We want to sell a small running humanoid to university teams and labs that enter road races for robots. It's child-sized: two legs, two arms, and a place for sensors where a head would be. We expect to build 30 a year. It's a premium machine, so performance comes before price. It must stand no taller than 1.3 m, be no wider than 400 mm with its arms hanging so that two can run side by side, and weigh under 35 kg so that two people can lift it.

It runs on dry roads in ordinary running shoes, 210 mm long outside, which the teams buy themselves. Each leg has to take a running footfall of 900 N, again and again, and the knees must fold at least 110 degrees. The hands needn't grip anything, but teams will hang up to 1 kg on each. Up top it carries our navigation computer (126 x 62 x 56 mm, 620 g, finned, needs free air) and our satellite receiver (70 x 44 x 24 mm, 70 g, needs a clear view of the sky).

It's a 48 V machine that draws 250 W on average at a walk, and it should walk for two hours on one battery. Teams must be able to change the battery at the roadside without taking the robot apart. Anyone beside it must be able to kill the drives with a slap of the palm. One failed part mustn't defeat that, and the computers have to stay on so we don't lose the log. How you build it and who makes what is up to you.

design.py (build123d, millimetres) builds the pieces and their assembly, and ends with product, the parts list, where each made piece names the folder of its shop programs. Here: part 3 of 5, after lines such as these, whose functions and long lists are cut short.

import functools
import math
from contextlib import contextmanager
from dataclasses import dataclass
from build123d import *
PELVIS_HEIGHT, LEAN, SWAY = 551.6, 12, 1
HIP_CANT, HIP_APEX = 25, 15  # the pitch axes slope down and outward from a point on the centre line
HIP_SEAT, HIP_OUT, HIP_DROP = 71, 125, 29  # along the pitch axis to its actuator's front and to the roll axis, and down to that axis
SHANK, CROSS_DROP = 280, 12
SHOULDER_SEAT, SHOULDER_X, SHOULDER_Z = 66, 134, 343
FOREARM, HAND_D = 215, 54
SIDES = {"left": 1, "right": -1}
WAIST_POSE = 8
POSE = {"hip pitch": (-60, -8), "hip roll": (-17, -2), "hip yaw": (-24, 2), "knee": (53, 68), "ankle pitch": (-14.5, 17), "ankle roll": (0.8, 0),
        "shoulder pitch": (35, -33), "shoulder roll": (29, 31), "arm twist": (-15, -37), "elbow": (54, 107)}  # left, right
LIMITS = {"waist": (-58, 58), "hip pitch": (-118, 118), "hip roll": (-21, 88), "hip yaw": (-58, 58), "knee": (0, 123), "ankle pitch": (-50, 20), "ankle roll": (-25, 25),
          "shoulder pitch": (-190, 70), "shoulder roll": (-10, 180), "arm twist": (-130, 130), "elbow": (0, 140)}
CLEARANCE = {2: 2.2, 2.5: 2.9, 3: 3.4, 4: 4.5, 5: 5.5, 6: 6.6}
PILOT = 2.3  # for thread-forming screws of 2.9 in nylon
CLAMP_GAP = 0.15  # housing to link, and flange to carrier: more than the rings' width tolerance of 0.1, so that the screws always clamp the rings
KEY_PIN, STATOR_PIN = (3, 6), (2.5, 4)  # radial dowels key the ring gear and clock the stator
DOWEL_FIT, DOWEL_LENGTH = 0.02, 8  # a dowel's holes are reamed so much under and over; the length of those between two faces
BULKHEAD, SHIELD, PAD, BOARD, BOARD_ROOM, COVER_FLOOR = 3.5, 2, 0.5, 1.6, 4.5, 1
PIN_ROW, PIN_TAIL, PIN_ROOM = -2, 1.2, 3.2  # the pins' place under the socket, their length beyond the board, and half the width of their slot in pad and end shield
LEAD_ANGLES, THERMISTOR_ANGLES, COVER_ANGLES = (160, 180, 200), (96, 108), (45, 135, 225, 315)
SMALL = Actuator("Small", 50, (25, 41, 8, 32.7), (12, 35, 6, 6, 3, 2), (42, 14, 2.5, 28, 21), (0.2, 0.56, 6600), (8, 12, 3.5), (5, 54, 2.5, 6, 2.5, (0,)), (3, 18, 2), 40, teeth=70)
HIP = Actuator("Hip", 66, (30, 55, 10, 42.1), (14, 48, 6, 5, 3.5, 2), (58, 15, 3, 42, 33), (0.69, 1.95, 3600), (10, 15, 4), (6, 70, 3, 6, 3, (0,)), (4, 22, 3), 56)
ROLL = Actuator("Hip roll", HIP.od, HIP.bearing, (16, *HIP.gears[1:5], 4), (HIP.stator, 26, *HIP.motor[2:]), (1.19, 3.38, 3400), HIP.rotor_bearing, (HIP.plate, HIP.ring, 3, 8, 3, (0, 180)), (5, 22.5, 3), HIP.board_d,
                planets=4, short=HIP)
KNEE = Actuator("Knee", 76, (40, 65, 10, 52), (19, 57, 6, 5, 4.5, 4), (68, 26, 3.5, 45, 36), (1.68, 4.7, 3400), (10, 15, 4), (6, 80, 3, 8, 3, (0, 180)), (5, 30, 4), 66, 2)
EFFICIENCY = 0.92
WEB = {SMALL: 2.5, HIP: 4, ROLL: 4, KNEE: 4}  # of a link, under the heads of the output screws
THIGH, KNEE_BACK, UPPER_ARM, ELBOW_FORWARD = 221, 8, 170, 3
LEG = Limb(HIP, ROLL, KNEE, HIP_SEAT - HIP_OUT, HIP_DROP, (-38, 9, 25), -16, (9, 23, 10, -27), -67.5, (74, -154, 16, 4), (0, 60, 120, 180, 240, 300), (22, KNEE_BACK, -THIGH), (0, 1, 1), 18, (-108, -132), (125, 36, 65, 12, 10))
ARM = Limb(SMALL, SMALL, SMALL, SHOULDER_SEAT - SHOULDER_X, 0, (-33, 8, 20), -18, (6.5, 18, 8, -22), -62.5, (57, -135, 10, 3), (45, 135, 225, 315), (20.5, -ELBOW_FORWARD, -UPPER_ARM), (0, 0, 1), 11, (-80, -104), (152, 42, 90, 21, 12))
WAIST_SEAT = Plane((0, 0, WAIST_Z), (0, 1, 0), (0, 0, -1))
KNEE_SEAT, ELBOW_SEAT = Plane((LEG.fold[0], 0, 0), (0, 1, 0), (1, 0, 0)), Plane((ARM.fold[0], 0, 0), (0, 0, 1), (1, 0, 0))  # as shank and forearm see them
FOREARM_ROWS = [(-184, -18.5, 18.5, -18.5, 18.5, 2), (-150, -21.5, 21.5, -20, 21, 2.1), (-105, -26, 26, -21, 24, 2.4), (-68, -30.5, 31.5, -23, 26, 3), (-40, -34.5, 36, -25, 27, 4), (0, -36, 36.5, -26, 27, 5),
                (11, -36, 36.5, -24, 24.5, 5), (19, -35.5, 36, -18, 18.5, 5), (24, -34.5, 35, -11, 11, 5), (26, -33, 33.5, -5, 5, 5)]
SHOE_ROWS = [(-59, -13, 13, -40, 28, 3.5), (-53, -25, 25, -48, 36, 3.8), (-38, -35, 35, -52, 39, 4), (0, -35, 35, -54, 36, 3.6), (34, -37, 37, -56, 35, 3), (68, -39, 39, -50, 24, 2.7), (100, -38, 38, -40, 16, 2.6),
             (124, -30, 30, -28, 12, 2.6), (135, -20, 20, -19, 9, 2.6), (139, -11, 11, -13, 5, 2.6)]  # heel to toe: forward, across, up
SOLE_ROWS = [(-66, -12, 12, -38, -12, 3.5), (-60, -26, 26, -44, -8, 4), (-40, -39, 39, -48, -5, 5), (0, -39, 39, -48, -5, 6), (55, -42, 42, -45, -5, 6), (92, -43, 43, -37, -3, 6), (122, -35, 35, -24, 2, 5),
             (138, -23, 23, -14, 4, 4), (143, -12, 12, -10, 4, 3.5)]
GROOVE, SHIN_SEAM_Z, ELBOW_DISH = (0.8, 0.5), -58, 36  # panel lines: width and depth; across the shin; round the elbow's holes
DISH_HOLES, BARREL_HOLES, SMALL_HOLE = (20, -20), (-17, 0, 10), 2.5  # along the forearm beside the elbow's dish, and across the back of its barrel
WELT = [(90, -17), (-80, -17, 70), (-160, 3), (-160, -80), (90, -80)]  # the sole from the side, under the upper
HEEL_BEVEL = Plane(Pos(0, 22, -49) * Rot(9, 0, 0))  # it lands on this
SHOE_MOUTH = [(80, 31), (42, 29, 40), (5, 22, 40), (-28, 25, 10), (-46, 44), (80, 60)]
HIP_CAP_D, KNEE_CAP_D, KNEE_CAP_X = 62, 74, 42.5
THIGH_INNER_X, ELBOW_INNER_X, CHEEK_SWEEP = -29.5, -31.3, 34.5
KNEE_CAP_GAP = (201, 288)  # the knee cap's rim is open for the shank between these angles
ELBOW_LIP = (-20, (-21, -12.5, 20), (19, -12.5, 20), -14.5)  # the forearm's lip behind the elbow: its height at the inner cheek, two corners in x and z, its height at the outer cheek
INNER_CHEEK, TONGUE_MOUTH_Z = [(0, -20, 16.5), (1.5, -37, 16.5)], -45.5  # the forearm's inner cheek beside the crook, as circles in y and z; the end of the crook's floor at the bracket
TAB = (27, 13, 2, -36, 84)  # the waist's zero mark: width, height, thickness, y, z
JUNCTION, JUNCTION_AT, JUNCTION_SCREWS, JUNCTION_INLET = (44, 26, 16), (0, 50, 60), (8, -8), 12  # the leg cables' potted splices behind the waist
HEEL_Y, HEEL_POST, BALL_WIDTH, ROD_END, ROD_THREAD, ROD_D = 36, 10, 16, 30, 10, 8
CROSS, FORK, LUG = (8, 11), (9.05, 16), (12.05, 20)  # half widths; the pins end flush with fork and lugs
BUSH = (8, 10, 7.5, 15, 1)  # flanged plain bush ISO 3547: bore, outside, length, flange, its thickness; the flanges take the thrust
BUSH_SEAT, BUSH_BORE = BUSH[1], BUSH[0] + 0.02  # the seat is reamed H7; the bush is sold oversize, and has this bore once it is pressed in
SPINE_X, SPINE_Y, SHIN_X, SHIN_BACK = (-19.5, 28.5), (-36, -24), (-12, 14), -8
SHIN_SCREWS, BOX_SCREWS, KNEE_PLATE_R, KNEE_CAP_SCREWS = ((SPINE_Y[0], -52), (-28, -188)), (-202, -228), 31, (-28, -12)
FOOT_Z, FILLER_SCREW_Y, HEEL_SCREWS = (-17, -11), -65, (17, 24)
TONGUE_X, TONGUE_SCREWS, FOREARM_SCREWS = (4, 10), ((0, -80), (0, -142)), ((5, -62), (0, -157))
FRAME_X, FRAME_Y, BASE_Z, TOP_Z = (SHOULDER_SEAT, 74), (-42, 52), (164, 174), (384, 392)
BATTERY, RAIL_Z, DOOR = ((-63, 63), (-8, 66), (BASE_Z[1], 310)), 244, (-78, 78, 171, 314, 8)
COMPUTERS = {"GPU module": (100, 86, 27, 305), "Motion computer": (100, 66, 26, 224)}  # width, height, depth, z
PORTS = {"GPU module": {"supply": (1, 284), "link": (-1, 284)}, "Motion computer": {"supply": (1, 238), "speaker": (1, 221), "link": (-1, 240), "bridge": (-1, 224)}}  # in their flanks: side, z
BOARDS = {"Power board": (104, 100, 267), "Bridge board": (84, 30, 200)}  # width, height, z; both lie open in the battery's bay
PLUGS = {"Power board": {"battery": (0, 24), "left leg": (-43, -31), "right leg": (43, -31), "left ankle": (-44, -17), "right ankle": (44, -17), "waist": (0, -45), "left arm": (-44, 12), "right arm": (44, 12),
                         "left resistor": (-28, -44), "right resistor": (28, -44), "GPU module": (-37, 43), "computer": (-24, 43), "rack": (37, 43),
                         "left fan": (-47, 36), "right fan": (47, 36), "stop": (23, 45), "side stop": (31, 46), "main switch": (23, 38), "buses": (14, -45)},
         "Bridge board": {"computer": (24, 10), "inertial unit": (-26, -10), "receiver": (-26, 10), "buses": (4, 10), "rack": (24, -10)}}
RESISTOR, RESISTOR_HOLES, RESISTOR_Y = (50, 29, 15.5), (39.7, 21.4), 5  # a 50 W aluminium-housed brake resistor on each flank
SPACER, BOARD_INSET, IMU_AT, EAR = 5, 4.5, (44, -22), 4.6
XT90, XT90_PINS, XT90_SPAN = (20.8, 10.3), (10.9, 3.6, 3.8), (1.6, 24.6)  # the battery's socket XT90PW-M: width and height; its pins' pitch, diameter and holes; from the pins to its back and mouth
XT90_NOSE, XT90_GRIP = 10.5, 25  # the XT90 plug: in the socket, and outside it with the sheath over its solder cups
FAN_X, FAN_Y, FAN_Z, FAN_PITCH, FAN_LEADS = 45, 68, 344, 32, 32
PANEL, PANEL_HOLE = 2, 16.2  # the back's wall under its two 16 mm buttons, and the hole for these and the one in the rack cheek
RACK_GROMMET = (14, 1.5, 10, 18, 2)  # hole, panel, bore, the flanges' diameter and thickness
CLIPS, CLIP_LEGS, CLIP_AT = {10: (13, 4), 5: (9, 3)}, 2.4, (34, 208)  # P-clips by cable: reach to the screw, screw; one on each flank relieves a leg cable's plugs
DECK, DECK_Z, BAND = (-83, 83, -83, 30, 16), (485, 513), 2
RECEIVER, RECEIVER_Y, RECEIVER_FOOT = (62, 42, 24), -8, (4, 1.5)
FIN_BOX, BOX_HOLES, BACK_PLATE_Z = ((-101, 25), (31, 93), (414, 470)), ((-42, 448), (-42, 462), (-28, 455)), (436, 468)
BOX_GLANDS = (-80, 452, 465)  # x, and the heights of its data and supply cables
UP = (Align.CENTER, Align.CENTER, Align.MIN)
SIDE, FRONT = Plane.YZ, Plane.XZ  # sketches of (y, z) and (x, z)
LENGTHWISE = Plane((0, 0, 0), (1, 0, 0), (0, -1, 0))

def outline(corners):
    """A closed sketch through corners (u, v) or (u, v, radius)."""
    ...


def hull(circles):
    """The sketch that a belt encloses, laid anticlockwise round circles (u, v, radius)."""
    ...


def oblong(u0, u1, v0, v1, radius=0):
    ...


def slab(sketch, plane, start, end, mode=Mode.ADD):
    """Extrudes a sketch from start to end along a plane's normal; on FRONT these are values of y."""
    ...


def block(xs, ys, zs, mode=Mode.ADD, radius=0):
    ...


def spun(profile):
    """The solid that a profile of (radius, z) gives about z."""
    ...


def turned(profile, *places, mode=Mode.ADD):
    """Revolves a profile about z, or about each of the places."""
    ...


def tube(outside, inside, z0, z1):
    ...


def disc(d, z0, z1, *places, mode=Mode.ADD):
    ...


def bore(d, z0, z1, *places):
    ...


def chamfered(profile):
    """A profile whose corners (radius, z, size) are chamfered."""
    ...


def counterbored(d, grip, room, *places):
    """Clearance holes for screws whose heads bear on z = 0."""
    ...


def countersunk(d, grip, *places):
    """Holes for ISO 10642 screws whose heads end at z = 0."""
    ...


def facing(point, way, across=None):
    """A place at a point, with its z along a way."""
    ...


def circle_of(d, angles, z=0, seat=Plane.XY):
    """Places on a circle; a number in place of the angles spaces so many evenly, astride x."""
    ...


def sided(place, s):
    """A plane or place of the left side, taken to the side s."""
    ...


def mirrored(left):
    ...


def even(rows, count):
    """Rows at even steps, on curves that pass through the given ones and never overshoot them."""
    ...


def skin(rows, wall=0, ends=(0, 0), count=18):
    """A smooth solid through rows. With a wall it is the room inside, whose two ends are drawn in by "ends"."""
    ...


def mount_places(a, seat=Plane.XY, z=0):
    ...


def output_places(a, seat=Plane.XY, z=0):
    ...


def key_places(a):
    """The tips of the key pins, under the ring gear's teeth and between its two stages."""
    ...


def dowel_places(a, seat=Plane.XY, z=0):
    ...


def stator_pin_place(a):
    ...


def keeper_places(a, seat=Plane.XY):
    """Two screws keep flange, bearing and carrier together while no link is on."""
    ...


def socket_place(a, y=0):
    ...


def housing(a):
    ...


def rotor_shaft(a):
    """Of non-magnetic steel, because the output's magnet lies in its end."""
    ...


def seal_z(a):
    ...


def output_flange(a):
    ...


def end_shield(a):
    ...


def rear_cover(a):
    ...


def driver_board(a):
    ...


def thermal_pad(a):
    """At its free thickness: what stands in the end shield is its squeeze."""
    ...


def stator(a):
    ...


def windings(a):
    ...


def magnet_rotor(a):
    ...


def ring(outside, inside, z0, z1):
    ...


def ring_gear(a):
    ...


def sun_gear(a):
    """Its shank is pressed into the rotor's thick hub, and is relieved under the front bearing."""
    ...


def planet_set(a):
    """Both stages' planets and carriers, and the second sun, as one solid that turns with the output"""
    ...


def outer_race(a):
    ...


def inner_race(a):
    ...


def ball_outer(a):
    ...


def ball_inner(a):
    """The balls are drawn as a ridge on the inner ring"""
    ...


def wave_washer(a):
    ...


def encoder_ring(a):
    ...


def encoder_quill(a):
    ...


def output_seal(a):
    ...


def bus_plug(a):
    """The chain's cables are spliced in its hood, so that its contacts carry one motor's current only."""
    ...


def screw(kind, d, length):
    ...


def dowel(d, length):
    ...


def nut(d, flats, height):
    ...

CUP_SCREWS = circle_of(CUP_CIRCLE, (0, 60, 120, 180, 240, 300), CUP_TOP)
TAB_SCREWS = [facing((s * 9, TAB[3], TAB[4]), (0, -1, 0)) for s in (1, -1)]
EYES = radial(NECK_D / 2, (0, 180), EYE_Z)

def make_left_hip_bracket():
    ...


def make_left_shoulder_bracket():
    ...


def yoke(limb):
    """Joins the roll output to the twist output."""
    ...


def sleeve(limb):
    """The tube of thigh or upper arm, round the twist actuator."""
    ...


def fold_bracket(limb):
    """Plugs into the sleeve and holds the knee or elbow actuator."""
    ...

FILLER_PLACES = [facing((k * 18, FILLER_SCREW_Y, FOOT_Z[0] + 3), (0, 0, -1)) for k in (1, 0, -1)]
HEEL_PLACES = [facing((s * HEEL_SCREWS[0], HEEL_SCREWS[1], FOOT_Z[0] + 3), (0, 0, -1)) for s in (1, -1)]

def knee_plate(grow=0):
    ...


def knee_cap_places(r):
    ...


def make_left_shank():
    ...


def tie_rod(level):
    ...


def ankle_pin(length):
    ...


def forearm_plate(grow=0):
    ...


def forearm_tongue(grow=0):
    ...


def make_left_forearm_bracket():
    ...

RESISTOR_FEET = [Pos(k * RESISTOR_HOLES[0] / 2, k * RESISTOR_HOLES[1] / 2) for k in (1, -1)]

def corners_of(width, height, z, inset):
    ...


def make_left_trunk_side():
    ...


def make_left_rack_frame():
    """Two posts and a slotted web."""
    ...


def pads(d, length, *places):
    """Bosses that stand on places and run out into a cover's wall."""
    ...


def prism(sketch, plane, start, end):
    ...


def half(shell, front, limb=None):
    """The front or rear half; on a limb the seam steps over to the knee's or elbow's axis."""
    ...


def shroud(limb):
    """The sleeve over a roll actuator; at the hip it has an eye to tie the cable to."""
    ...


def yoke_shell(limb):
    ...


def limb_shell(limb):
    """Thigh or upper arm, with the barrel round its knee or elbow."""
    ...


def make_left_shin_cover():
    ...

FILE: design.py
@functools.cache
def make_left_knee_cap():
    r, near, face = KNEE_CAP_D / 2, KNEE.z_link, KNEE_CAP_X - KNEE_SEAT.origin.X
    with BuildPart() as part:
        turned([(0, near), (r, near), (r, face, 2.5), (0, face)], KNEE_SEAT.location)
        add((KNEE_SEAT.location * spun(tube(2 * r - 5, 0, near, near + 10.3))).cut(*pads(10, 10, *knee_cap_places(KNEE_PLATE_R))), mode=Mode.SUBTRACT)
        slab(knee_plate(0.4) & oblong(-50, 50, -70, -8), SIDE, 0, KNEE_SEAT.origin.X + near + 10.3, Mode.SUBTRACT)
        slab(outline([(0, 0), *[point(place)[:2] for place in circle_of(2 * KNEE_CAP_D, KNEE_CAP_GAP)]]), KNEE_SEAT, near, near + 10.3, Mode.SUBTRACT)
        countersunk(3, 7, *knee_cap_places(r - 0.5))
    return part.part


TERMINATOR = facing((10, 4, -186), (1, 0, 0))


@functools.cache
def make_left_calf_box():
    """It holds the end of the leg's bus and its terminator."""
    with BuildPart() as part:
        block((-36, 10), (SHIN_BACK, 20), (-240, -196), radius=5)
        block((-31, 10), (SHIN_BACK, 15), (-196, -174), radius=5)
        fillet(part.edges().group_by(Axis.Z)[-1], 4)
        add(prism(oblong(-28, 7, -237, -178, 3), FRONT, -12, -SHIN_BACK).cut(*pads(10, 30, *[facing((0, SHIN_BACK, z), (0, 1, 0)) for z in BOX_SCREWS])), mode=Mode.SUBTRACT)
        block((-29, SHIN_X[0]), (SHIN_BACK, SHIN_BACK + 2), (-238, -178))
        counterbored(3, 3, 30, *[facing((0, SHIN_BACK + 3, z), (0, 1, 0)) for z in BOX_SCREWS])
        bore(6, -10, 0, TERMINATOR)
    return part.part


FOREARM_TIES = [facing((TONGUE_X[0] - 3, *FOREARM_SCREWS[0]), (-1, 0, 0)), facing((-4, *FOREARM_SCREWS[1]), (-1, 0, 0))]
WRIST_Z = FOREARM_ROWS[0][0]


@functools.cache
def forearm_shell():
    seat, x = ELBOW_SEAT.location, ELBOW_SEAT.origin.X
    inner, outer = ELBOW_INNER_X - 0.5, x + SMALL.plate + 0.6
    folded = Rot(LIMITS["elbow"][1], 0, 0) * Pos(0, ELBOW_FORWARD, 0)  # the upper arm, as the fully bent forearm sees it
    cheeks = [seat * spun(tube(2 * CHEEK_SWEEP - 1, 0, outer - x, 30)), seat * spun(tube(2 * CHEEK_SWEEP - 12, 0, -70, inner - x))]
    crook = folded * prism(outline([(0, 0), (0, 120), (-33.2, 120), (-33.2, 45), (-31, 0)]), SIDE, -60, outer)
    tongue = [facing((TONGUE_X[1], y, z), (1, 0, 0)) for y, z in TONGUE_SCREWS]
    bosses = pads(10, 30, *tongue) + pads(9, 60, FOREARM_TIES[0] * Pos(0, 0, -3)) + pads(9, 80, FOREARM_TIES[1] * Pos(0, 0, -40))
    with BuildPart() as part:
        add(skin(FOREARM_ROWS, count=30))
        add(skin(FOREARM_ROWS, 2.5, (0, 2.5), 30).cut(*bosses, spun(tube(60, 0, WRIST_Z - 5, WRIST_Z + 18)), folded * prism(oblong(-50, 50, -36, 36), Plane.XY, -10, 120), seat * spun(tube(60, 0, -70, 30))), mode=Mode.SUBTRACT)
        bore(SMALL.ring + 3, inner - x, outer - x, seat)
        slab(outline([(inner, 0), (inner, ELBOW_LIP[0]), *ELBOW_LIP[1:3], (outer, ELBOW_LIP[3]), (outer, 0)]), FRONT, 0, 40, Mode.SUBTRACT)
        add(crook.cut(cheeks[1], prism(hull(INNER_CHEEK), SIDE, -70, inner)), mode=Mode.SUBTRACT)
        add((folded * spun(tube(67, 0, 0, 120))).cut(*cheeks), mode=Mode.SUBTRACT)  # the crook is a plain scoop
        slab(forearm_plate(0.4), SIDE, 0, x + SMALL.z_link + 4.8, Mode.SUBTRACT)
        slab(forearm_tongue(0.5), SIDE, TONGUE_X[0], TONGUE_X[1], Mode.SUBTRACT)
        bore(SMALL.circle + 7, 0, SMALL.z_face + WEB[SMALL] + 3.4, seat)
        bore(3.2, 0, 20, *output_places(SMALL, ELBOW_SEAT))  # a key reaches the output screws through these
        bore(6, 0, 20, seat)
        bore(SMALL_HOLE, -2, 1, *[facing((FOREARM_ROWS[5][2], 0, z), (1, 0, 0)) for z in DISH_HOLES])
        add((seat * spun(tube(ELBOW_DISH, ELBOW_DISH - 2 * GROOVE[0], 0, 30))).cut(skin(FOREARM_ROWS, GROOVE[1], count=30)), mode=Mode.SUBTRACT)
        bore(PILOT, 0, 10.7, *tongue)
        counterbored(3, 4, 60, *FOREARM_TIES)
        bore(PILOT, -15, 0, FOREARM_TIES[1])
        bore(8.4, WRIST_Z, WRIST_Z + 19)
        with BuildSketch(Plane.XY.offset(WRIST_Z + 6)):
            RegularPolygon(6.7, 6, major_radius=False)  # for the hand's M8 nut
        extrude(amount=7.2, mode=Mode.SUBTRACT)
    return part.part


def forearm_parting():
    """The inner half's share: its side, and its boss that reaches across to the bracket."""
    return prism(oblong(-60, 60, -250, 60), SIDE, -60, 0).fuse(*pads(9.6, 20, FOREARM_TIES[0] * Pos(0, 0, -3)))


@functools.cache
def make_left_forearm_outer_shell():
    with BuildPart() as part:
        add(forearm_shell())
        add(forearm_parting(), mode=Mode.SUBTRACT)
        slab(forearm_tongue(0.5), SIDE, 0, TONGUE_X[0], Mode.SUBTRACT)
        block((0, TONGUE_X[1]), (-5, 8), (TONGUE_MOUTH_Z, -30), Mode.SUBTRACT)
    return part.part


@functools.cache
def make_left_forearm_inner_shell():
    with BuildPart() as part:
        add(forearm_shell())
        add(forearm_parting(), mode=Mode.INTERSECT)
    return part.part


def make_shoe_filler():
    """Fills the toe box over the foot"""
    with BuildPart() as part:
        add(LENGTHWISE * skin(SHOE_ROWS, 2.3, (2.3, 2.3), 32))
        slab(outline([(-46, FOOT_Z[1]), (-95, FOOT_Z[1]), (-128, -3), (-128, 40), (-100, 40), (-46, 0)]), SIDE, -60, 60, Mode.INTERSECT)
        bore(PILOT, -14, 0, *FILLER_PLACES)
    return part.part


def make_heel_filler():
    """Fills the shoe's counter round the heel, and catches under its collar"""
    with BuildPart() as part:
        add(LENGTHWISE * skin(SHOE_ROWS, 2.3, (2.3, 2.3), 32))
        slab(outline([(0, FOOT_Z[1]), (70, FOOT_Z[1]), (70, 22), (50, 22), (50, 0, 8), (0, 0)]), SIDE, -60, 60, Mode.INTERSECT)
        block((-HEEL_POST - 0.5, HEEL_POST + 0.5), (-10, HEEL_Y + 7.5), (FOOT_Z[1], 30), Mode.SUBTRACT)
        block((-23, 23), (-10, 13), (FOOT_Z[1], 30), Mode.SUBTRACT, 3)  # the shank's fork swings here
        bore(PILOT, -14, 0, *HEEL_PLACES)
    return part.part


# ================================================================ bought units
def make_shoe_upper():
    with BuildPart() as part:
        add(LENGTHWISE * skin(SHOE_ROWS, count=32))
        for k, (forward, *_, top, _) in enumerate(row for row in even(SHOE_ROWS, 26) if 72 < row[0] < 112):
            disc(3.5, -15, 15, facing((0, -forward, top - 0.6), (1, 0.15 * (-1) ** k, 0.05 * (-1) ** k)))  # laces
        add(LENGTHWISE * skin(SHOE_ROWS, 2, (2, 2), 32), mode=Mode.SUBTRACT)
        for profile in (WELT, SHOE_MOUTH):
            slab(outline(profile), SIDE, -60, 60, Mode.SUBTRACT)
        block((-23.5, 23.5), (-70, 0), (5, 60), Mode.SUBTRACT, 14)  # the throat, open for the shin
    return part.part


def make_shoe_sole():
    with BuildPart() as part:
        add(LENGTHWISE * skin(SOLE_ROWS, count=32))
        slab(outline(WELT), SIDE, -60, 60, Mode.INTERSECT)
        rows = [row for row in even(SOLE_ROWS, 19) if -50 < row[0] < 134]
        with Locations(*[Pos(k * x1 * 0.23, -forward, bottom + 1.5) * Rot(0, 0, 45) for forward, _, x1, bottom, *_ in rows for k in (-3, -1, 1, 3)]):
            Box(7, 7, 7)  # lugs
        slab(oblong(-60, 60, -40, 60), HEEL_BEVEL, -20, 0, Mode.SUBTRACT)
    return part.part


def make_hand_ball():
    top = WRIST_Z + FOREARM
    with BuildPart() as part:
        with BuildSketch(Plane.XZ):
            with BuildLine():
                neck = (17, math.sqrt(HAND_D**2 / 4 - 17**2))
                ThreePointArc((1, -HAND_D / 2), (HAND_D / 2, 0), neck)
                Polyline(neck, (18, top - 1), (17, top), (4, top), (4, top + 16), (0, top + 16), (0, -HAND_D / 2), (1, -HAND_D / 2))
            make_face()
        revolve(axis=Axis.Z)
    return part.part


def make_headband():
    (x0, x1, y0, y1, r), (bottom, top) = DECK, DECK_Z
    tails = Plane((x0 + 4, y1 - 4, (bottom + top) / 2), (-0.65, 0.76, 0), (0.76, 0.65, 0))
    with BuildPart() as part:
        block((x0 - BAND, x1 + BAND), (y0 - BAND, y1 + BAND), (bottom - 2, top + 2), radius=r + BAND)
        turned([(0, 0), (10, 0, 4), (12, 12, 10), (7, 24, 4), (0, 24)], tails.location * Rot(0, 90, 0))  # the knot
        slab(Rot(0, 0, -3) * outline([(10, -12), (52, -8, 60), (92, -7, 80), (136, -9, 1.5), (137, -4, 1.5), (104, -1, 0.3), (134, 5, 1.5), (132, 10, 1.5), (96, 4, 30), (70, 10, 30), (40, 9, 40), (10, 6)]), tails, -1.5, 1.5)
        block((x0, x1), (y0, y1), (bottom - 3, top + 3), Mode.SUBTRACT, r)
    return part.part


def make_receiver():
    w, d, h = RECEIVER
    with BuildPart() as part:
        block((-w / 2, w / 2), (-d / 2, d / 2), (0, h), radius=7)
        chamfer(part.edges().group_by(Axis.Z)[-1], 3)
        block((-w / 2 - RECEIVER_FOOT[0], w / 2 + RECEIVER_FOOT[0]), (-d / 2 - 1, d / 2 + 1), (0, RECEIVER_FOOT[1]), radius=5)  # its foot plate
        for x in (-12, 0, 12):  # keys
            block((x - 4, x + 4), (-d / 2 - 1, -d / 2), (9, 15))
        slab(oblong(-d / 2, 6 - d / 2, h - 6, h, 2.5), SIDE, -23, 23)  # the lamps' lens
        bore(3, 0, 7, Pos(26, -12), Pos(-26, -12))
    return part.part


def make_navigation_computer():
    (x0, x1), (y0, y1), (z0, z1) = FIN_BOX
    with BuildPart() as part:
        slab(oblong(y0, y1, z0, z1, 3), SIDE, x0, x1)
        with Locations(*[(x0, (y0 + y1) / 2, z0 + 5.5 + 5 * k) for k in range(10)]):
            Box(14, y1 - y0, 3, mode=Mode.SUBTRACT)  # between the fins
        for y, z in corners_of(y1 - y0, z1 - z0, (z0 + z1) / 2, 4.5):  # the end cap's screws
            place = facing((x0 + 7, (y0 + y1) / 2 + y, z), (-1, 0, 0))
            bore(13, 0, 7, place)
            turned([(0, 0), (2.75, 0), (2.75, 3, 1), (0, 3)], place)
        for d, z in zip((11, 5), BOX_GLANDS[1:]):
            disc(d, 0, 6, facing((BOX_GLANDS[0], y0, z), (0, -1, 0)))
        bore(3, -7, 0, *[facing((x, y0, z), (0, -1, 0)) for x, z in BOX_HOLES])
    return part.part


def computer(name):
    w, h, depth, middle = COMPUTERS[name]
    with BuildPart() as part:
        block((-w / 2, w / 2), (-h / 2, h / 2), (0, depth), radius=3)
        with Locations((0, 0, 15)), GridLocations(6, 0, 15, 1):
            Box(4, h, depth, align=UP, mode=Mode.SUBTRACT)
        bore(50, 15, depth)
        disc(20, 15, depth - 1)
        with Locations(*[place * Rot(38, 0, 0) for place in circle_of(32, 9, 21)]):
            Box(15, 8, 0.8)
        for s, z in PORTS[name].values():
            block((s * (w / 2 - 8), s * w / 2), (z - middle - 6, z - middle + 6), (4, 9), Mode.SUBTRACT)
        bore(3, 0, 8, *[Pos(at) for at in corners_of(w, h, 0, 4)])
    return part.part


def make_brake_resistor():
    length, width, height = RESISTOR
    with BuildPart() as part:
        slab(outline([(-7.5, 0), (7.5, 0), (7.5, height, 4), (-7.5, height, 4)]), SIDE, -length / 2, length / 2)
        for k in (1, -1):
            block((k * 14, k * length / 2), sorted((0, k * width / 2)), (0, 2))
        disc(2.5, -35, 35, facing((0, 0, height / 2), (1, 0, 0)))  # terminals
        bore(3.2, 0, 2, *RESISTOR_FEET)
    return part.part


def trunk_board(name):
    w, h, _ = BOARDS[name]
    with BuildPart() as part:
        block((-w / 2, w / 2), (-h / 2, h / 2), (0, BOARD))
        bore(3.2, 0, BOARD, *[Pos(at) for at in corners_of(w, h, 0, BOARD_INSET)])
        if "battery" in PLUGS[name]:
            bore(XT90_PINS[2], 0, BOARD, *[Pos(PLUGS[name]["battery"]) * pin for pin in XT90_POLES])
    return part.part


def board_seat(name):
    return facing((0, FRAME_Y[0] + SPACER, BOARDS[name][2]), (0, 1, 0), (-1, 0, 0))


BATTERY_INLET = board_seat("Power board") * Pos(*PLUGS["Power board"]["battery"], BOARD)
XT90_POLES = [Pos(s * XT90_PINS[0] / 2, 0) for s in (1, -1)]


def xt90_section(inset=0):
    """Two bevelled corners are its key."""
    u, low, high, bevel = XT90[0] / 2 - inset, inset, XT90[1] - inset, 3 - inset / 2
    return outline(chamfered([(-u, low, bevel), (u, low), (u, high), (-u, high, bevel)]))


def make_battery_socket():
    back, mouth = XT90_SPAN
    with BuildPart() as part:  # the contacts in its mouth and its two fixing tabs are left out
        slab(xt90_section(), FRONT, back, mouth)
        slab(xt90_section(1), FRONT, mouth - XT90_NOSE - 0.3, mouth, Mode.SUBTRACT)
        disc(XT90_PINS[1], -BOARD - PIN_TAIL, 7, *XT90_POLES)
    return part.part


def make_battery_plug():
    mouth = XT90_SPAN[1]
    with BuildPart() as part:
        slab(xt90_section(), FRONT, mouth, mouth + XT90_GRIP)
        slab(xt90_section(0.99), FRONT, mouth - XT90_NOSE, mouth)
        chamfer(part.edges().group_by(Axis.Y)[0], 0.5)
    return part.part


def make_battery():
    xs, ys, zs = BATTERY
    with BuildPart() as part:
        block(xs, ys, zs, radius=10)
        slab(hull([(0, RAIL_Z, 4.1), (46, RAIL_Z, 4.1)]), SIDE, -FRAME_X[0] - 2.8, FRAME_X[0] + 2.8)  # runners
        block((-30, 30), (ys[1] - 8, ys[1]), (zs[1] - 30, zs[1] - 14), Mode.SUBTRACT)  # grip
        block((-9, 9), (ys[1], ys[1] + 10), (zs[1] - 12, zs[1] - 3))  # the outlet, behind the door; its plug is drawn with it
    return part.part


def make_fan_frame():
    with BuildPart() as part:
        block((-20, 20), (-20, 20), (0, 10), radius=3.4)
        turned([(10.5, 0), (18.7, 0), (18.7, 10), (0, 10), (0, 2), (10.5, 2)], mode=Mode.SUBTRACT)
        with Locations(*circle_of(29, (30, 150, 270), 1)):
            Box(10, 3.8, 2)
        block((-1.25, 1.25), (-20, -9.5), (0, 1.25), Mode.SUBTRACT)  # the leads' channel
        bore(3.5, 0, 10, *[Pos(at) for at in corners_of(FAN_PITCH, FAN_PITCH, 0, 0)])
    return part.part


def make_fan_rotor():
    with BuildPart() as part:
        turned([(0, 2.4), (10.5, 2.4), (10.5, 9.5, 0.8), (0, 9.5)])
        with Locations(*[place * Rot(38, 0, 0) for place in circle_of(27, 7, 6)]):
            Box(8.4, 9.5, 0.8)
    return part.part


def make_fan_leads():
    with BuildPart() as part:
        slab(hull([(-0.6, 0.6, 0.58), (0.6, 0.6, 0.58)]), FRONT, -FAN_LEADS, -9.6)
    return part.part


def eared(width, depth, height, ears):
    """A small cased unit with two ears."""
    with BuildPart() as part:
        block((-width / 2, width / 2), (-depth / 2, depth / 2), (0, height), radius=2)
        slab(hull([(-ears, 0, 4), (ears, 0, 4)]), Plane.XY, 0, EAR)
        bore(CLEARANCE[3], 0, EAR, Pos(ears, 0), Pos(-ears, 0))
    return part.part


def make_stop_button_body():
    with BuildPart() as part:
        turned([(0, -9.5), (8, -9.5), (8, 0), (10, 0), (10, 5, 1.2), (6.7, 5), (6.7, 0), (0, 0)])
    return part.part


def make_stop_button_head():
    with BuildPart() as part:
        turned([(0, 4.2), (6.55, 4.2), (6.55, 13), (15, 13, 1.5), (15, 27, 7), (0, 27)])
    return part.part


def make_stop_button_nut():
    with BuildPart() as part:
        turned(tube(20, 16, -PANEL - 4, -PANEL))
        bore(2, -PANEL - 4, -PANEL, *circle_of(20, range(0, 360, 30)))
    return part.part


def make_main_switch_nut():
    with BuildPart() as part:
        with BuildSketch(Plane.XY.offset(-PANEL)):
            RegularPolygon(9, 6, major_radius=False)
            Circle(8.04, mode=Mode.SUBTRACT)
        extrude(amount=-3)
    return part.part


def make_stop_button_contacts():
    with BuildPart() as part:
        block((-10, 10), (-10, 10), (-15.5, -9.5), radius=2)
        block((-8.65, 8.65), (-8.9, 8.9), (-28, -15.5))
        with Locations((0, 0, -34)), GridLocations(8.8, 13.3, 2, 2):
            Box(2.8, 0.5, 6, align=UP)  # solder tabs
    return part.part


def make_main_switch_body():
    with BuildPart() as part:
        turned(chamfered([(0, -26), (7, -26), (7, -15), (8, -15), (8, 0), (9, 0), (9, 2, 0.8), (6.1, 2), (6.1, -3.1), (0, -3.1)]))
        with Locations((0, 0, -33)), GridLocations(4, 0, 3, 1):
            Box(0.5, 2.8, 7, align=UP)  # solder tabs
    return part.part


def make_main_switch_button():
    with BuildPart() as part:
        turned([(0, -0.5), (6, -0.5), (6, 2.3, 0.25), (0, 2.3)])
    return part.part


def cable_clip(d):
    """The cable runs along y; the two legs are drawn screwed shut, as one"""
    (reach, size), middle = CLIPS[d], facing((0, 0, (d + CLIP_LEGS) / 2), (0, 1, 0))
    with BuildPart() as part:
        block((0, reach + size + 1), (-5, 5), (0, CLIP_LEGS))
        disc(d + CLIP_LEGS, -5, 5, middle)
        bore(d, -5, 5, middle)
        bore(CLEARANCE[size], 0, CLIP_LEGS, Pos(reach, 0))
    return part.part


def make_cable_junction():
    w, h, depth = JUNCTION
    with BuildPart() as part:
        block((-w / 2, w / 2), (-h / 2, h / 2), (0, depth), radius=3)
        disc(13, depth, depth + 4, Pos(JUNCTION_INLET, 0), Pos(-JUNCTION_INLET, 0))  # the two inlets' sleeves
        counterbored(3, EAR, depth, *[Pos(0, v, EAR) for v in JUNCTION_SCREWS])
    return part.part


def make_ankle_bush():
    """As it sits, pressed in."""
    _, outside, length, flange, thick = BUSH
    r = BUSH_BORE / 2
    with BuildPart() as part:
        turned(chamfered([(r, 0, 0.5), (flange / 2, 0), (flange / 2, thick), (outside / 2, thick), (outside / 2, length, 0.5), (r, length, 0.2)]))
    return part.part


def make_grommet():
    """It is slit, and opens to go round the cable; its bead is squeezed in the shoulder bracket's neck."""
    with BuildPart() as part:
        turned([(2, -6.2), (4.65, -6.2, 1), (4.65, -3), (4, -3), (4, 0), (6.2, 0), (6.2, 1.5, 1), (2, 1.5, 1)])
        block((0, 7), (-0.05, 0.05), (-7, 2), Mode.SUBTRACT)
    return part.part


def make_rack_grommet():
    hole, panel, inside, outside, flange = RACK_GROMMET
    r, rim, low = inside / 2, outside / 2, -panel - flange
    with BuildPart() as part:
        turned([(r, low, 0.4), (rim, low, 0.8), (rim, -panel, 0.8), (hole / 2, -panel), (hole / 2, 0), (rim, 0, 0.8), (rim, flange, 0.8), (r, flange, 0.4)])
    return part.part


def make_bus_terminator():
    with BuildPart() as part:
        turned(chamfered([(0, -14), (2.95, -14, 0.5), (2.95, 0), (4.5, 0), (4.5, 3, 0.5), (0, 3)]))
    return part.part


def make_lifting_eye():
    with BuildPart() as part:
        turned([(0, -8), (2, -8), (2, 0), (5, 0), (4, 6.5), (0, 6.5)])
        turned([(4, -2, 1.5), (8, -2, 1.5), (8, 2, 1.5), (4, 2, 1.5)], facing((0, 0, 12), (0, 1, 0)))
    return part.part


def ball_zone(r, half):
    """The profile of a ball, cut off flat on both sides."""
    rim = math.sqrt(r * r - half * half)
    return Face(Wire([Edge.make_three_point_arc((rim, -half), (r, 0), (rim, half)), *Wire.make_polygon([(rim, half), (0, half), (0, -half), (rim, -half)], close=False).edges()]))


def make_rod_end():
    """The eye's axis is z, and the shank points along -x."""
    shank = facing((0, 0, 0), (-1, 0, 0))
    with BuildPart() as part:
        slab(hull([(0, 0, 10), (-15, 0, 3)]), Plane.XY, -2.5, 2.5)
        turned([(0, 12), (2, 12), (4.5, 16), (4.5, ROD_END), (0, ROD_END)], shank)
        bore(6, ROD_END - 12, ROD_END, shank)
        revolve(Plane.XZ * ball_zone(7.53, 3), Axis.Z, mode=Mode.SUBTRACT)
    return part.part


def make_rod_end_ball():
    """The ball and its two spacers as one"""
    with BuildPart() as part:
        revolve(Plane.XZ * ball_zone(7.5, 6.3), Axis.Z)
        disc(8, -BALL_WIDTH / 2, BALL_WIDTH / 2)
        bore(6, -BALL_WIDTH / 2, BALL_WIDTH / 2)
    return part.part


# ================================================================ the pieces of each size and hand
def make_bridge_board():
    return trunk_board("Bridge board")


def make_button_screw_m4x16():
    return screw("button", 4, 16)


def make_button_screw_m4x8():
    return screw("button", 4, 8)


def make_button_screw_m6x25():
    return screw("button", 6, 25)


def make_cable_clip_10():
    return cable_clip(10)


def make_cable_clip_5():
    return cable_clip(5)


def make_cap_screw_m2_5x8():
    return screw("cap", 2.5, 8)

def make_cap_screw_m2x8():
    return screw("cap", 2, 8)


def make_cap_screw_m3x10():
    return screw("cap", 3, 10)


def make_cap_screw_m3x12():
    return screw("cap", 3, 12)


def make_cap_screw_m3x16():
    return screw("cap", 3, 16)


def make_cap_screw_m3x20():
    return screw("cap", 3, 20)


def make_cap_screw_m3x5():
    return screw("cap", 3, 5)


def make_cap_screw_m3x8():
    return screw("cap", 3, 8)


def make_cap_screw_m4x10():
    return screw("cap", 4, 10)


def make_cap_screw_m4x12():
    return screw("cap", 4, 12)


def make_cap_screw_m4x16():
    return screw("cap", 4, 16)


def make_cap_screw_m4x20():
    return screw("cap", 4, 20)


def make_cap_screw_m4x25():
    return screw("cap", 4, 25)


def make_cap_screw_m5x20():
    return screw("cap", 5, 20)


def make_dowel_2x14():
    return dowel(2, 14)


def make_dowel_2_5x4():
    return dowel(*STATOR_PIN)


def make_dowel_2_5x8():
    return dowel(2.5, DOWEL_LENGTH)


def make_dowel_3x14():
    return dowel(3, 14)


def make_dowel_3x6():
    return dowel(3, 6)


def make_dowel_3x8():
    return dowel(3, 8)


def make_dowel_4x14():
    return dowel(4, 14)


def make_dowel_8x32():
    return ankle_pin(2 * FORK[1])


def make_dowel_8x40():
    return ankle_pin(2 * LUG[1])


def make_flat_screw_m3x10():
    return screw("flat", 3, 10)


def make_flat_screw_m3x6():
    return screw("flat", 3, 6)


def make_flat_screw_m3x8():
    return screw("flat", 3, 8)


def make_flat_screw_m4x10():
    return screw("flat", 4, 10)


def make_gpu_module():
    return computer("GPU module")


def make_hand_nut():
    return nut(8, 13, 6.8)


def make_hip_bus_plug():
    return bus_plug(HIP)


def make_hip_driver_board():
    return driver_board(HIP)


def make_hip_encoder_quill():
    return encoder_quill(HIP)


def make_hip_end_shield():
    return end_shield(HIP)


def make_hip_housing():
    return housing(HIP)


def make_hip_inner_race():
    return inner_race(HIP)


def make_hip_magnet_rotor():
    return magnet_rotor(HIP)


def make_hip_outer_race():
    return outer_race(HIP)


def make_hip_output_flange():
    return output_flange(HIP)


def make_hip_output_seal():
    return output_seal(HIP)


def make_hip_planet_set():
    return planet_set(HIP)


def make_hip_rear_cover():
    return rear_cover(HIP)


def make_hip_ring_gear():
    return ring_gear(HIP)


def make_hip_roll_encoder_quill():
    return encoder_quill(ROLL)


def make_hip_roll_housing():
    return housing(ROLL)


def make_hip_roll_magnet_rotor():
    return magnet_rotor(ROLL)


def make_hip_roll_output_flange():
    return output_flange(ROLL)


def make_hip_roll_planet_set():
    return planet_set(ROLL)


def make_hip_roll_ring_gear():
    return ring_gear(ROLL)


def make_hip_roll_rotor_shaft():
    return rotor_shaft(ROLL)


def make_hip_roll_stator():
    return stator(ROLL)


def make_hip_roll_sun_gear():
    return sun_gear(ROLL)


def make_hip_roll_windings():
    return windings(ROLL)


def make_hip_rotor_shaft():
    return rotor_shaft(HIP)


def make_hip_shroud():
    return shroud(LEG)


def make_hip_stator():
    return stator(HIP)


def make_hip_sun_gear():
    return sun_gear(HIP)


def make_hip_thermal_pad():
    return thermal_pad(HIP)


def make_hip_windings():
    return windings(HIP)


def make_hip_yoke():
    return yoke(LEG)


def make_hip_yoke_front_cover():
    return half(yoke_shell(LEG), True)


def make_hip_yoke_rear_cover():
    return half(yoke_shell(LEG), False)


def make_inertial_unit():
    return eared(20, 22, 10, 14)


def make_knee_bus_plug():
    return bus_plug(KNEE)


def make_knee_driver_board():
    return driver_board(KNEE)


def make_knee_encoder_quill():
    return encoder_quill(KNEE)


def make_knee_end_shield():
    return end_shield(KNEE)


def make_knee_housing():
    return housing(KNEE)


def make_knee_inner_race():
    return inner_race(KNEE)


def make_knee_magnet_rotor():
    return magnet_rotor(KNEE)


def make_knee_outer_race():
    return outer_race(KNEE)


def make_knee_output_flange():
    return output_flange(KNEE)


def make_knee_output_seal():
    return output_seal(KNEE)


def make_knee_planet_set():
    return planet_set(KNEE)


def make_knee_rear_cover():
    return rear_cover(KNEE)


def make_knee_ring_gear():
    return ring_gear(KNEE)


def make_knee_rotor_shaft():
    return rotor_shaft(KNEE)


def make_knee_stator():
    return stator(KNEE)


def make_knee_sun_gear():
    return sun_gear(KNEE)


def make_knee_thermal_pad():
    return thermal_pad(KNEE)


def make_knee_windings():
    return windings(KNEE)


def make_large_ball_inner():
    return ball_inner(HIP)


def make_large_ball_outer():
    return ball_outer(HIP)


def make_large_encoder_ring():
    return encoder_ring(HIP)


def make_large_wave_washer():
    return wave_washer(HIP)


@functools.cache
def make_left_elbow_bracket():
    return fold_bracket(ARM)


@functools.cache
def make_left_knee_bracket():
    return fold_bracket(LEG)


@functools.cache
def make_left_thigh_front_cover():
    return half(limb_shell(LEG), True, LEG)


@functools.cache
def make_left_thigh_rear_cover():
    return half(limb_shell(LEG), False, LEG)


@functools.cache
def make_left_upper_arm_front_cover():
    return half(limb_shell(ARM), True, ARM)


@functools.cache
def make_left_upper_arm_rear_cover():
    return half(limb_shell(ARM), False, ARM)


def make_lock_nut():
    return nut(6, 10, 3)


def make_long_tie_rod():
    return tie_rod("upper")


def make_motion_computer():
    return computer("Motion computer")


def make_power_board():
    return trunk_board("Power board")


def make_right_calf_box():
    return mirrored(make_left_calf_box())


def make_right_elbow_bracket():
    return mirrored(make_left_elbow_bracket())


def make_right_forearm_bracket():
    return mirrored(make_left_forearm_bracket())


def make_right_forearm_inner_shell():
    return mirrored(make_left_forearm_inner_shell())


def make_right_forearm_outer_shell():
    return mirrored(make_left_forearm_outer_shell())


def make_right_hip_bracket():
    return mirrored(make_left_hip_bracket())


def make_right_knee_bracket():
    return mirrored(make_left_knee_bracket())


def make_right_knee_cap():
    return mirrored(make_left_knee_cap())


def make_right_rack_frame():
    return mirrored(make_left_rack_frame())


def make_right_shank():
    return mirrored(make_left_shank())


def make_right_shin_cover():
    return mirrored(make_left_shin_cover())


def make_right_shoulder_bracket():
    return mirrored(make_left_shoulder_bracket())


def make_right_thigh_front_cover():
    return mirrored(make_left_thigh_front_cover())


def make_right_thigh_rear_cover():
    return mirrored(make_left_thigh_rear_cover())


def make_right_trunk_side():
    return mirrored(make_left_trunk_side())


def make_right_upper_arm_front_cover():
    return mirrored(make_left_upper_arm_front_cover())


def make_right_upper_arm_rear_cover():
    return mirrored(make_left_upper_arm_rear_cover())


def make_short_tie_rod():
    return tie_rod("lower")


def make_shoulder_shroud():
    return shroud(ARM)


def make_shoulder_yoke():
    return yoke(ARM)


def make_shoulder_yoke_front_cover():
    return half(yoke_shell(ARM), True)


def make_shoulder_yoke_rear_cover():
    return half(yoke_shell(ARM), False)


def make_small_ball_inner():
    return ball_inner(SMALL)


def make_small_ball_outer():
    return ball_outer(SMALL)


def make_small_bus_plug():
    return bus_plug(SMALL)


def make_small_driver_board():
    return driver_board(SMALL)


def make_small_encoder_quill():
    return encoder_quill(SMALL)


def make_small_encoder_ring():
    return encoder_ring(SMALL)


def make_small_end_shield():
    return end_shield(SMALL)


def make_small_housing():
    return housing(SMALL)


def make_small_inner_race():
    return inner_race(SMALL)


def make_small_magnet_rotor():
    return magnet_rotor(SMALL)


def make_small_outer_race():
    return outer_race(SMALL)


def make_small_output_flange():
    return output_flange(SMALL)


def make_small_output_seal():
    return output_seal(SMALL)


def make_small_planet_set():
    return planet_set(SMALL)


def make_small_rear_cover():
    return rear_cover(SMALL)


def make_small_ring_gear():
    return ring_gear(SMALL)


def make_small_rotor_shaft():
    return rotor_shaft(SMALL)


def make_small_stator():
    return stator(SMALL)


def make_small_sun_gear():
    return sun_gear(SMALL)


def make_small_thermal_pad():
    return thermal_pad(SMALL)


def make_small_wave_washer():
    return wave_washer(SMALL)


def make_small_windings():
    return windings(SMALL)


def make_spacer():
    return ring(6, 3.2, 0, SPACER)


def make_speaker():
    return eared(40, 24, 14, 24)


def make_tapping_screw_2_9x13():
    return screw("tapping", 2.9, 13)


def make_tapping_screw_2_9x16():
    return screw("tapping", 2.9, 16)


def make_thigh_sleeve():
    return sleeve(LEG)


def make_upper_arm_sleeve():
    return sleeve(ARM)


# ================================================================ the pose
FRAME = {"trunk": Pos(0, 0, PELVIS_HEIGHT) * Rot(0, SWAY, 0) * Rot(LEAN, 0, 0)}
JOINTS = []


def point(place, at=(0, 0, 0)):
    return list((place * Pos(at)).position)


def heading(place, way=(0, 0, 1)):
    return list((place * Pos(way)).position - place.position)


def hinge(kind, side, on, link, origin, axis):
    """Hangs a link's frame on another's, turned as it is in the stride."""
    angle = POSE[kind][side == "right"] if side else WAIST_POSE
    place, moves = FRAME[on] * origin, f"{side} {link}".strip()
    FRAME[moves] = place * Location((0, 0, 0), axis, angle)
    JOINTS.append({"name": f"{side} {kind}".strip(), "type": "hinge", "on": on, "moves": moves, "at": point(place), "axis": heading(place, axis), "range": [limit - angle for limit in LIMITS[kind]]})


hinge("waist", "", "trunk", "pelvis", Location(), (0, 0, 1))
for side, s in SIDES.items():
    hinge("hip pitch", side, "pelvis", "hip", Pos(0, 0, HIP_APEX) * Rot(0, s * HIP_CANT, 0) * Pos(s * HIP_SEAT, 0, 0), (1, 0, 0))
    FRAME[f"{side} hip"] *= Pos(s * (HIP_OUT - HIP_SEAT), 0, -HIP_DROP)
    hinge("hip roll", side, f"{side} hip", "hip yoke", Rot(0, -s * HIP_CANT, 0), (0, -s, 0))
    hinge("hip yaw", side, f"{side} hip yoke", "thigh", Location(), (0, 0, s))
    hinge("knee", side, f"{side} thigh", "shank", Pos(0, KNEE_BACK, -THIGH), (1, 0, 0))
    hinge("ankle pitch", side, f"{side} shank", "ankle cross", Pos(0, 0, -SHANK), (1, 0, 0))
    hinge("ankle roll", side, f"{side} ankle cross", "foot", Pos(0, 0, -CROSS_DROP), (0, -s, 0))
    hinge("shoulder pitch", side, "trunk", "shoulder", Pos(s * SHOULDER_X, 0, SHOULDER_Z), (1, 0, 0))
    hinge("shoulder roll", side, f"{side} shoulder", "arm yoke", Location(), (0, -s, 0))
    hinge("arm twist", side, f"{side} arm yoke", "upper arm", Location(), (0, 0, s))
    hinge("elbow", side, f"{side} upper arm", "forearm", Pos(0, -ELBOW_FORWARD, -UPPER_ARM), (-1, 0, 0))


# ================================================================ every copy, in the order of assembly
PLACES, BODIES = {}, {"trunk": []}
JOINS, COUPLES, DRIVES, LOOPS, ORDER = [], [], [], [], []
BENCHES, SCREWS, SOCKETS = [ORDER], {}, {}
STANDARDS = {"cap": "ISO4762 M", "flat": "ISO10642 M", "button": "ISO7380 M", "tapping": "TAPPING "}


def copy(piece, body, place=Location()):
    """Names one more copy of a piece, at a place in its body's frame."""
    PLACES.setdefault(piece, []).append(FRAME[body] * place)
    BODIES.setdefault(body, []).append(f"{piece}-{len(PLACES[piece])}")
    return BODIES[body][-1]


def step(names, frame, way, travel):
    BENCHES[-1].append({"put": names, "from": heading(frame, way), "travel": travel} if BENCHES[-1] else {"put": names})


def put(piece, body, way=(0, 0, 1), travel=60, place=Location()):
    """Fits a piece, which comes from a way in its own coordinates."""
    name = copy(piece, body, place)
    step([name], FRAME[body] * place, way, travel)
    return name


def fasten(kind, d, length, body, places, lift=0):
    """Drives screws whose heads bear so far over the places."""
    piece = f"{kind.capitalize()} screw {'' if kind == 'tapping' else 'M'}{d}x{length}"
    SCREWS[piece] = (kind, d, length)
    ways = {}
    for place in places:
        ways.setdefault(tuple(round(v, 3) for v in heading(place)), []).append(place)
    for same in ways.values():
        step([copy(piece, body, place * Pos(0, 0, lift)) for place in same], FRAME[body] * same[0], (0, 0, 1), length + 4)


def set_dowels(d, holder, body, places):
    """Presses dowels half way into a face."""
    for place in places:
        JOINS.append([put(f"Dowel {d}x{DOWEL_LENGTH}", body, travel=12, place=place * Pos(0, 0, -DOWEL_LENGTH / 2)), holder, "press"])


@contextmanager
def aside(name, frame, way, travel):
    """What is put inside is built on the bench, and then fitted as one."""
    BENCHES.append([])
    yield
    steps = BENCHES.pop()
    first = not BENCHES[-1]
    BENCHES[-1] += [{"group": name, "steps": steps}, {"put": [f"@{name}"]} if first else {"put": [f"@{name}"], "from": heading(frame, way), "travel": travel}]


def actuator(joint, a, on, seat, moves, moved_seat, plugged=False):
    """Builds an actuator and screws it into the link that holds it."""
    fixed, turning, rotor, size = seat.location, moved_seat.location, f"{joint} rotor", "Small" if a is SMALL else "Large"
    FRAME[rotor] = frame = FRAME[on] * fixed
    base, set_back = a.base.name, a.z_back - a.base.z_back
    still = lambda piece, z=0: copy(piece, on, fixed * Pos(0, 0, z))
    fast = lambda piece, z=0: copy(piece, rotor, Pos(0, 0, z))
    slow = lambda piece, at=(0, 0, 0): copy(piece, moves, turning * Pos(at))

    def fit(way, *names):
        step(list(names), frame, (0, 0, way), 5 - a.z_back)
        return names

    with aside(f"{joint} actuator", frame, (0, 0, -1), 95):
        case, = fit(1, still(f"{a.name} housing"))
        JOINS.append([put("Dowel %gx%g" % STATOR_PIN, on, travel=12, place=fixed * stator_pin_place(a)), case, "press"])
        set_dowels(a.mount_dowel, case, on, dowel_places(a, seat, -CLAMP_GAP))
        z = a.z_gear - 1 - a.seat_width
        front = fit(-1, still(f"{size} ball outer", z), fast(f"{size} ball inner", z))
        shaft, = fit(-1, fast(f"{a.name} rotor shaft"))
        # The magnets are bonded to the shaft, the sun is pressed into it and the socket is soldered to the board beforehand; here each goes in with its unit
        stack, coils, magnets = fit(-1, still(f"{a.name} stator"), still(f"{a.name} windings"), fast(f"{a.name} magnet rotor"))
        z = a.z_rear_bearing - a.seat_width
        rear = fit(-1, still(f"{size} ball outer", z), fast(f"{size} ball inner", z))
        fit(-1, still(f"{size} wave washer", z))
        fit(-1, still(f"{base} end shield", set_back))
        encoder, = fit(-1, fast(f"{size} encoder ring", a.z_magnets))
        with aside(f"{joint} gears", frame, (0, 0, 1), 5 - a.z_back):  # the dowel is pressed in on the bench, with the carrier on an anvil
            annulus, sun, planets = fit(1, still(f"{a.name} ring gear"), fast(f"{a.name} sun gear"), slow(f"{a.name} planet set"))
            pin, = fit(1, slow(f"Dowel {a.dowel}x14", (a.circle / 2, 0, a.z_face - 12)))
        for place in key_places(a):
            JOINS.append([put("Dowel %gx%g" % KEY_PIN, on, travel=12, place=fixed * place), case, "press"])
        with aside(f"{joint} output", frame, (0, 0, 1), 5 - a.z_back):  # the flange is pressed in with the inner ring on an anvil; a sleeve on the outer ring then presses both into the housing
            outer, inner = fit(1, still(f"{base} outer race"), slow(f"{base} inner race"))
            flange, = fit(1, slow(f"{a.name} output flange"))
        fasten("cap", 2, 8, moves, keeper_places(a, moved_seat))
        fit(1, slow(f"{base} output seal", (0, 0, seal_z(a))))
        fit(-1, slow(f"{a.name} encoder quill"))
        fit(-1, still(f"{base} thermal pad", a.z_board))
        pcb, = fit(-1, copy(f"{base} driver board", on, fixed * Pos(0, 0, a.z_board) * Rot(180, 0, 0)))
        SOCKETS[joint] = on, fixed * socket_place(a), fit(-1, *[copy("Bus socket", on, fixed * socket_place(a, y)) for y in a.socket_ys])
        fit(-1, still(f"{base} rear cover", set_back))
        fasten("cap", 2, 8, on, [place * Rot(180, 0, 0) for place in circle_of(a.cover_circle, COVER_ANGLES, a.z_end - 3.5, seat)])
        if plugged:
            plug_in(joint, a)
    fasten("cap", a.mount_screw, 8, on, mount_places(a, seat, a.plate - a.mount_screw))
    JOINS.extend([*pair, "press"] for pair in ((front[0], case), (front[1], shaft), (rear[1], shaft), (outer, case), (inner, flange), (sun, shaft), (pin, planets)))
    JOINS.extend([[stack, case, "glue"], [magnets, shaft, "glue"], [encoder, shaft, "glue"], [annulus, case, "glue"], *[[part, pcb, "solder"] for part in (coils, *SOCKETS[joint][2])]])
    axis = next(j["axis"] for j in JOINTS if j["name"] == joint)
    JOINTS.append({"name": rotor, "type": "hinge", "on": on, "moves": rotor, "at": point(frame, (0, 0, a.z_stack)), "axis": axis})
    COUPLES.append({"follows": rotor, "drive": joint, "ratio": a.ratio, "between": [sun, planets], "unit": True})
    rated, peak, rpm = a.torque
    DRIVES.append({"joint": joint, "by": [stack, magnets], "rated": round(rated * a.ratio * EFFICIENCY, 1), "peak": round(peak * a.ratio * EFFICIENCY, 1), "speed": round(6 * rpm / a.ratio), "brake": False})


def clip_on(d, screw_size, body, place):
    put(f"Cable clip {d}", body, travel=20, place=place)
    fasten(*screw_size, body, [place * Pos(CLIPS[d][0], 0)], CLIP_LEGS)


def plug_in(joint, a):
    body, place, sockets = SOCKETS[joint]
    JOINS.append([put(f"{a.base.name} bus plug", body, (1, 0, 0), 25, place), sockets[0], "press"])


def bolt_output(a, body, seat, web=None):
    web = web or WEB[a]
    length = max(n for n in (16, 20, 25) if n < web + a.z_face - a.z_race + 1.5)
    fasten("cap", a.screw, length, body, output_places(a, seat, a.z_face + web))


def across(places, s):
    return [sided(place, s).location for place in places]


def build_waist():
    put("Waist cup", "trunk")
    actuator("waist", HIP, "trunk", WAIST_SEAT, "pelvis", WAIST_SEAT)
    put("Zero tab", "trunk", place=facing((0, TAB[3], TAB[4]), (0, -1, 0), (1, 0, 0)))
    fasten("cap", 3, 5, "trunk", TAB_SCREWS, TAB[2])
    put("Waist hub", "trunk")
    fasten("cap", 3, 12, "trunk", CUP_SCREWS, 7.5)
    plug_in("waist", HIP)
    for place in EYES:
        put("Lifting eye", "trunk", place=place)


def push_button(name, moving, seat, travel, where="", panel=PANEL):
    """Fits a latching button into the back or a rack cheek, from outside."""
    joint = f"{where} {name.lower()}".strip()
    FRAME[joint] = FRAME["trunk"] * seat
    pair = [copy(f"{name} body", "trunk", seat), copy(f"{name} {moving}", joint)]
    step(pair, FRAME[joint], (0, 0, 1), 50)
    put(f"{name} nut", "trunk", (0, 0, -1), 32, seat * Pos(0, 0, PANEL - panel))
    JOINTS.append({"name": joint, "type": "slide", "on": "trunk", "moves": joint, "at": point(FRAME[joint]), "axis": heading(FRAME[joint], (0, 0, -1)), "range": [0, travel], "holds_by": pair})
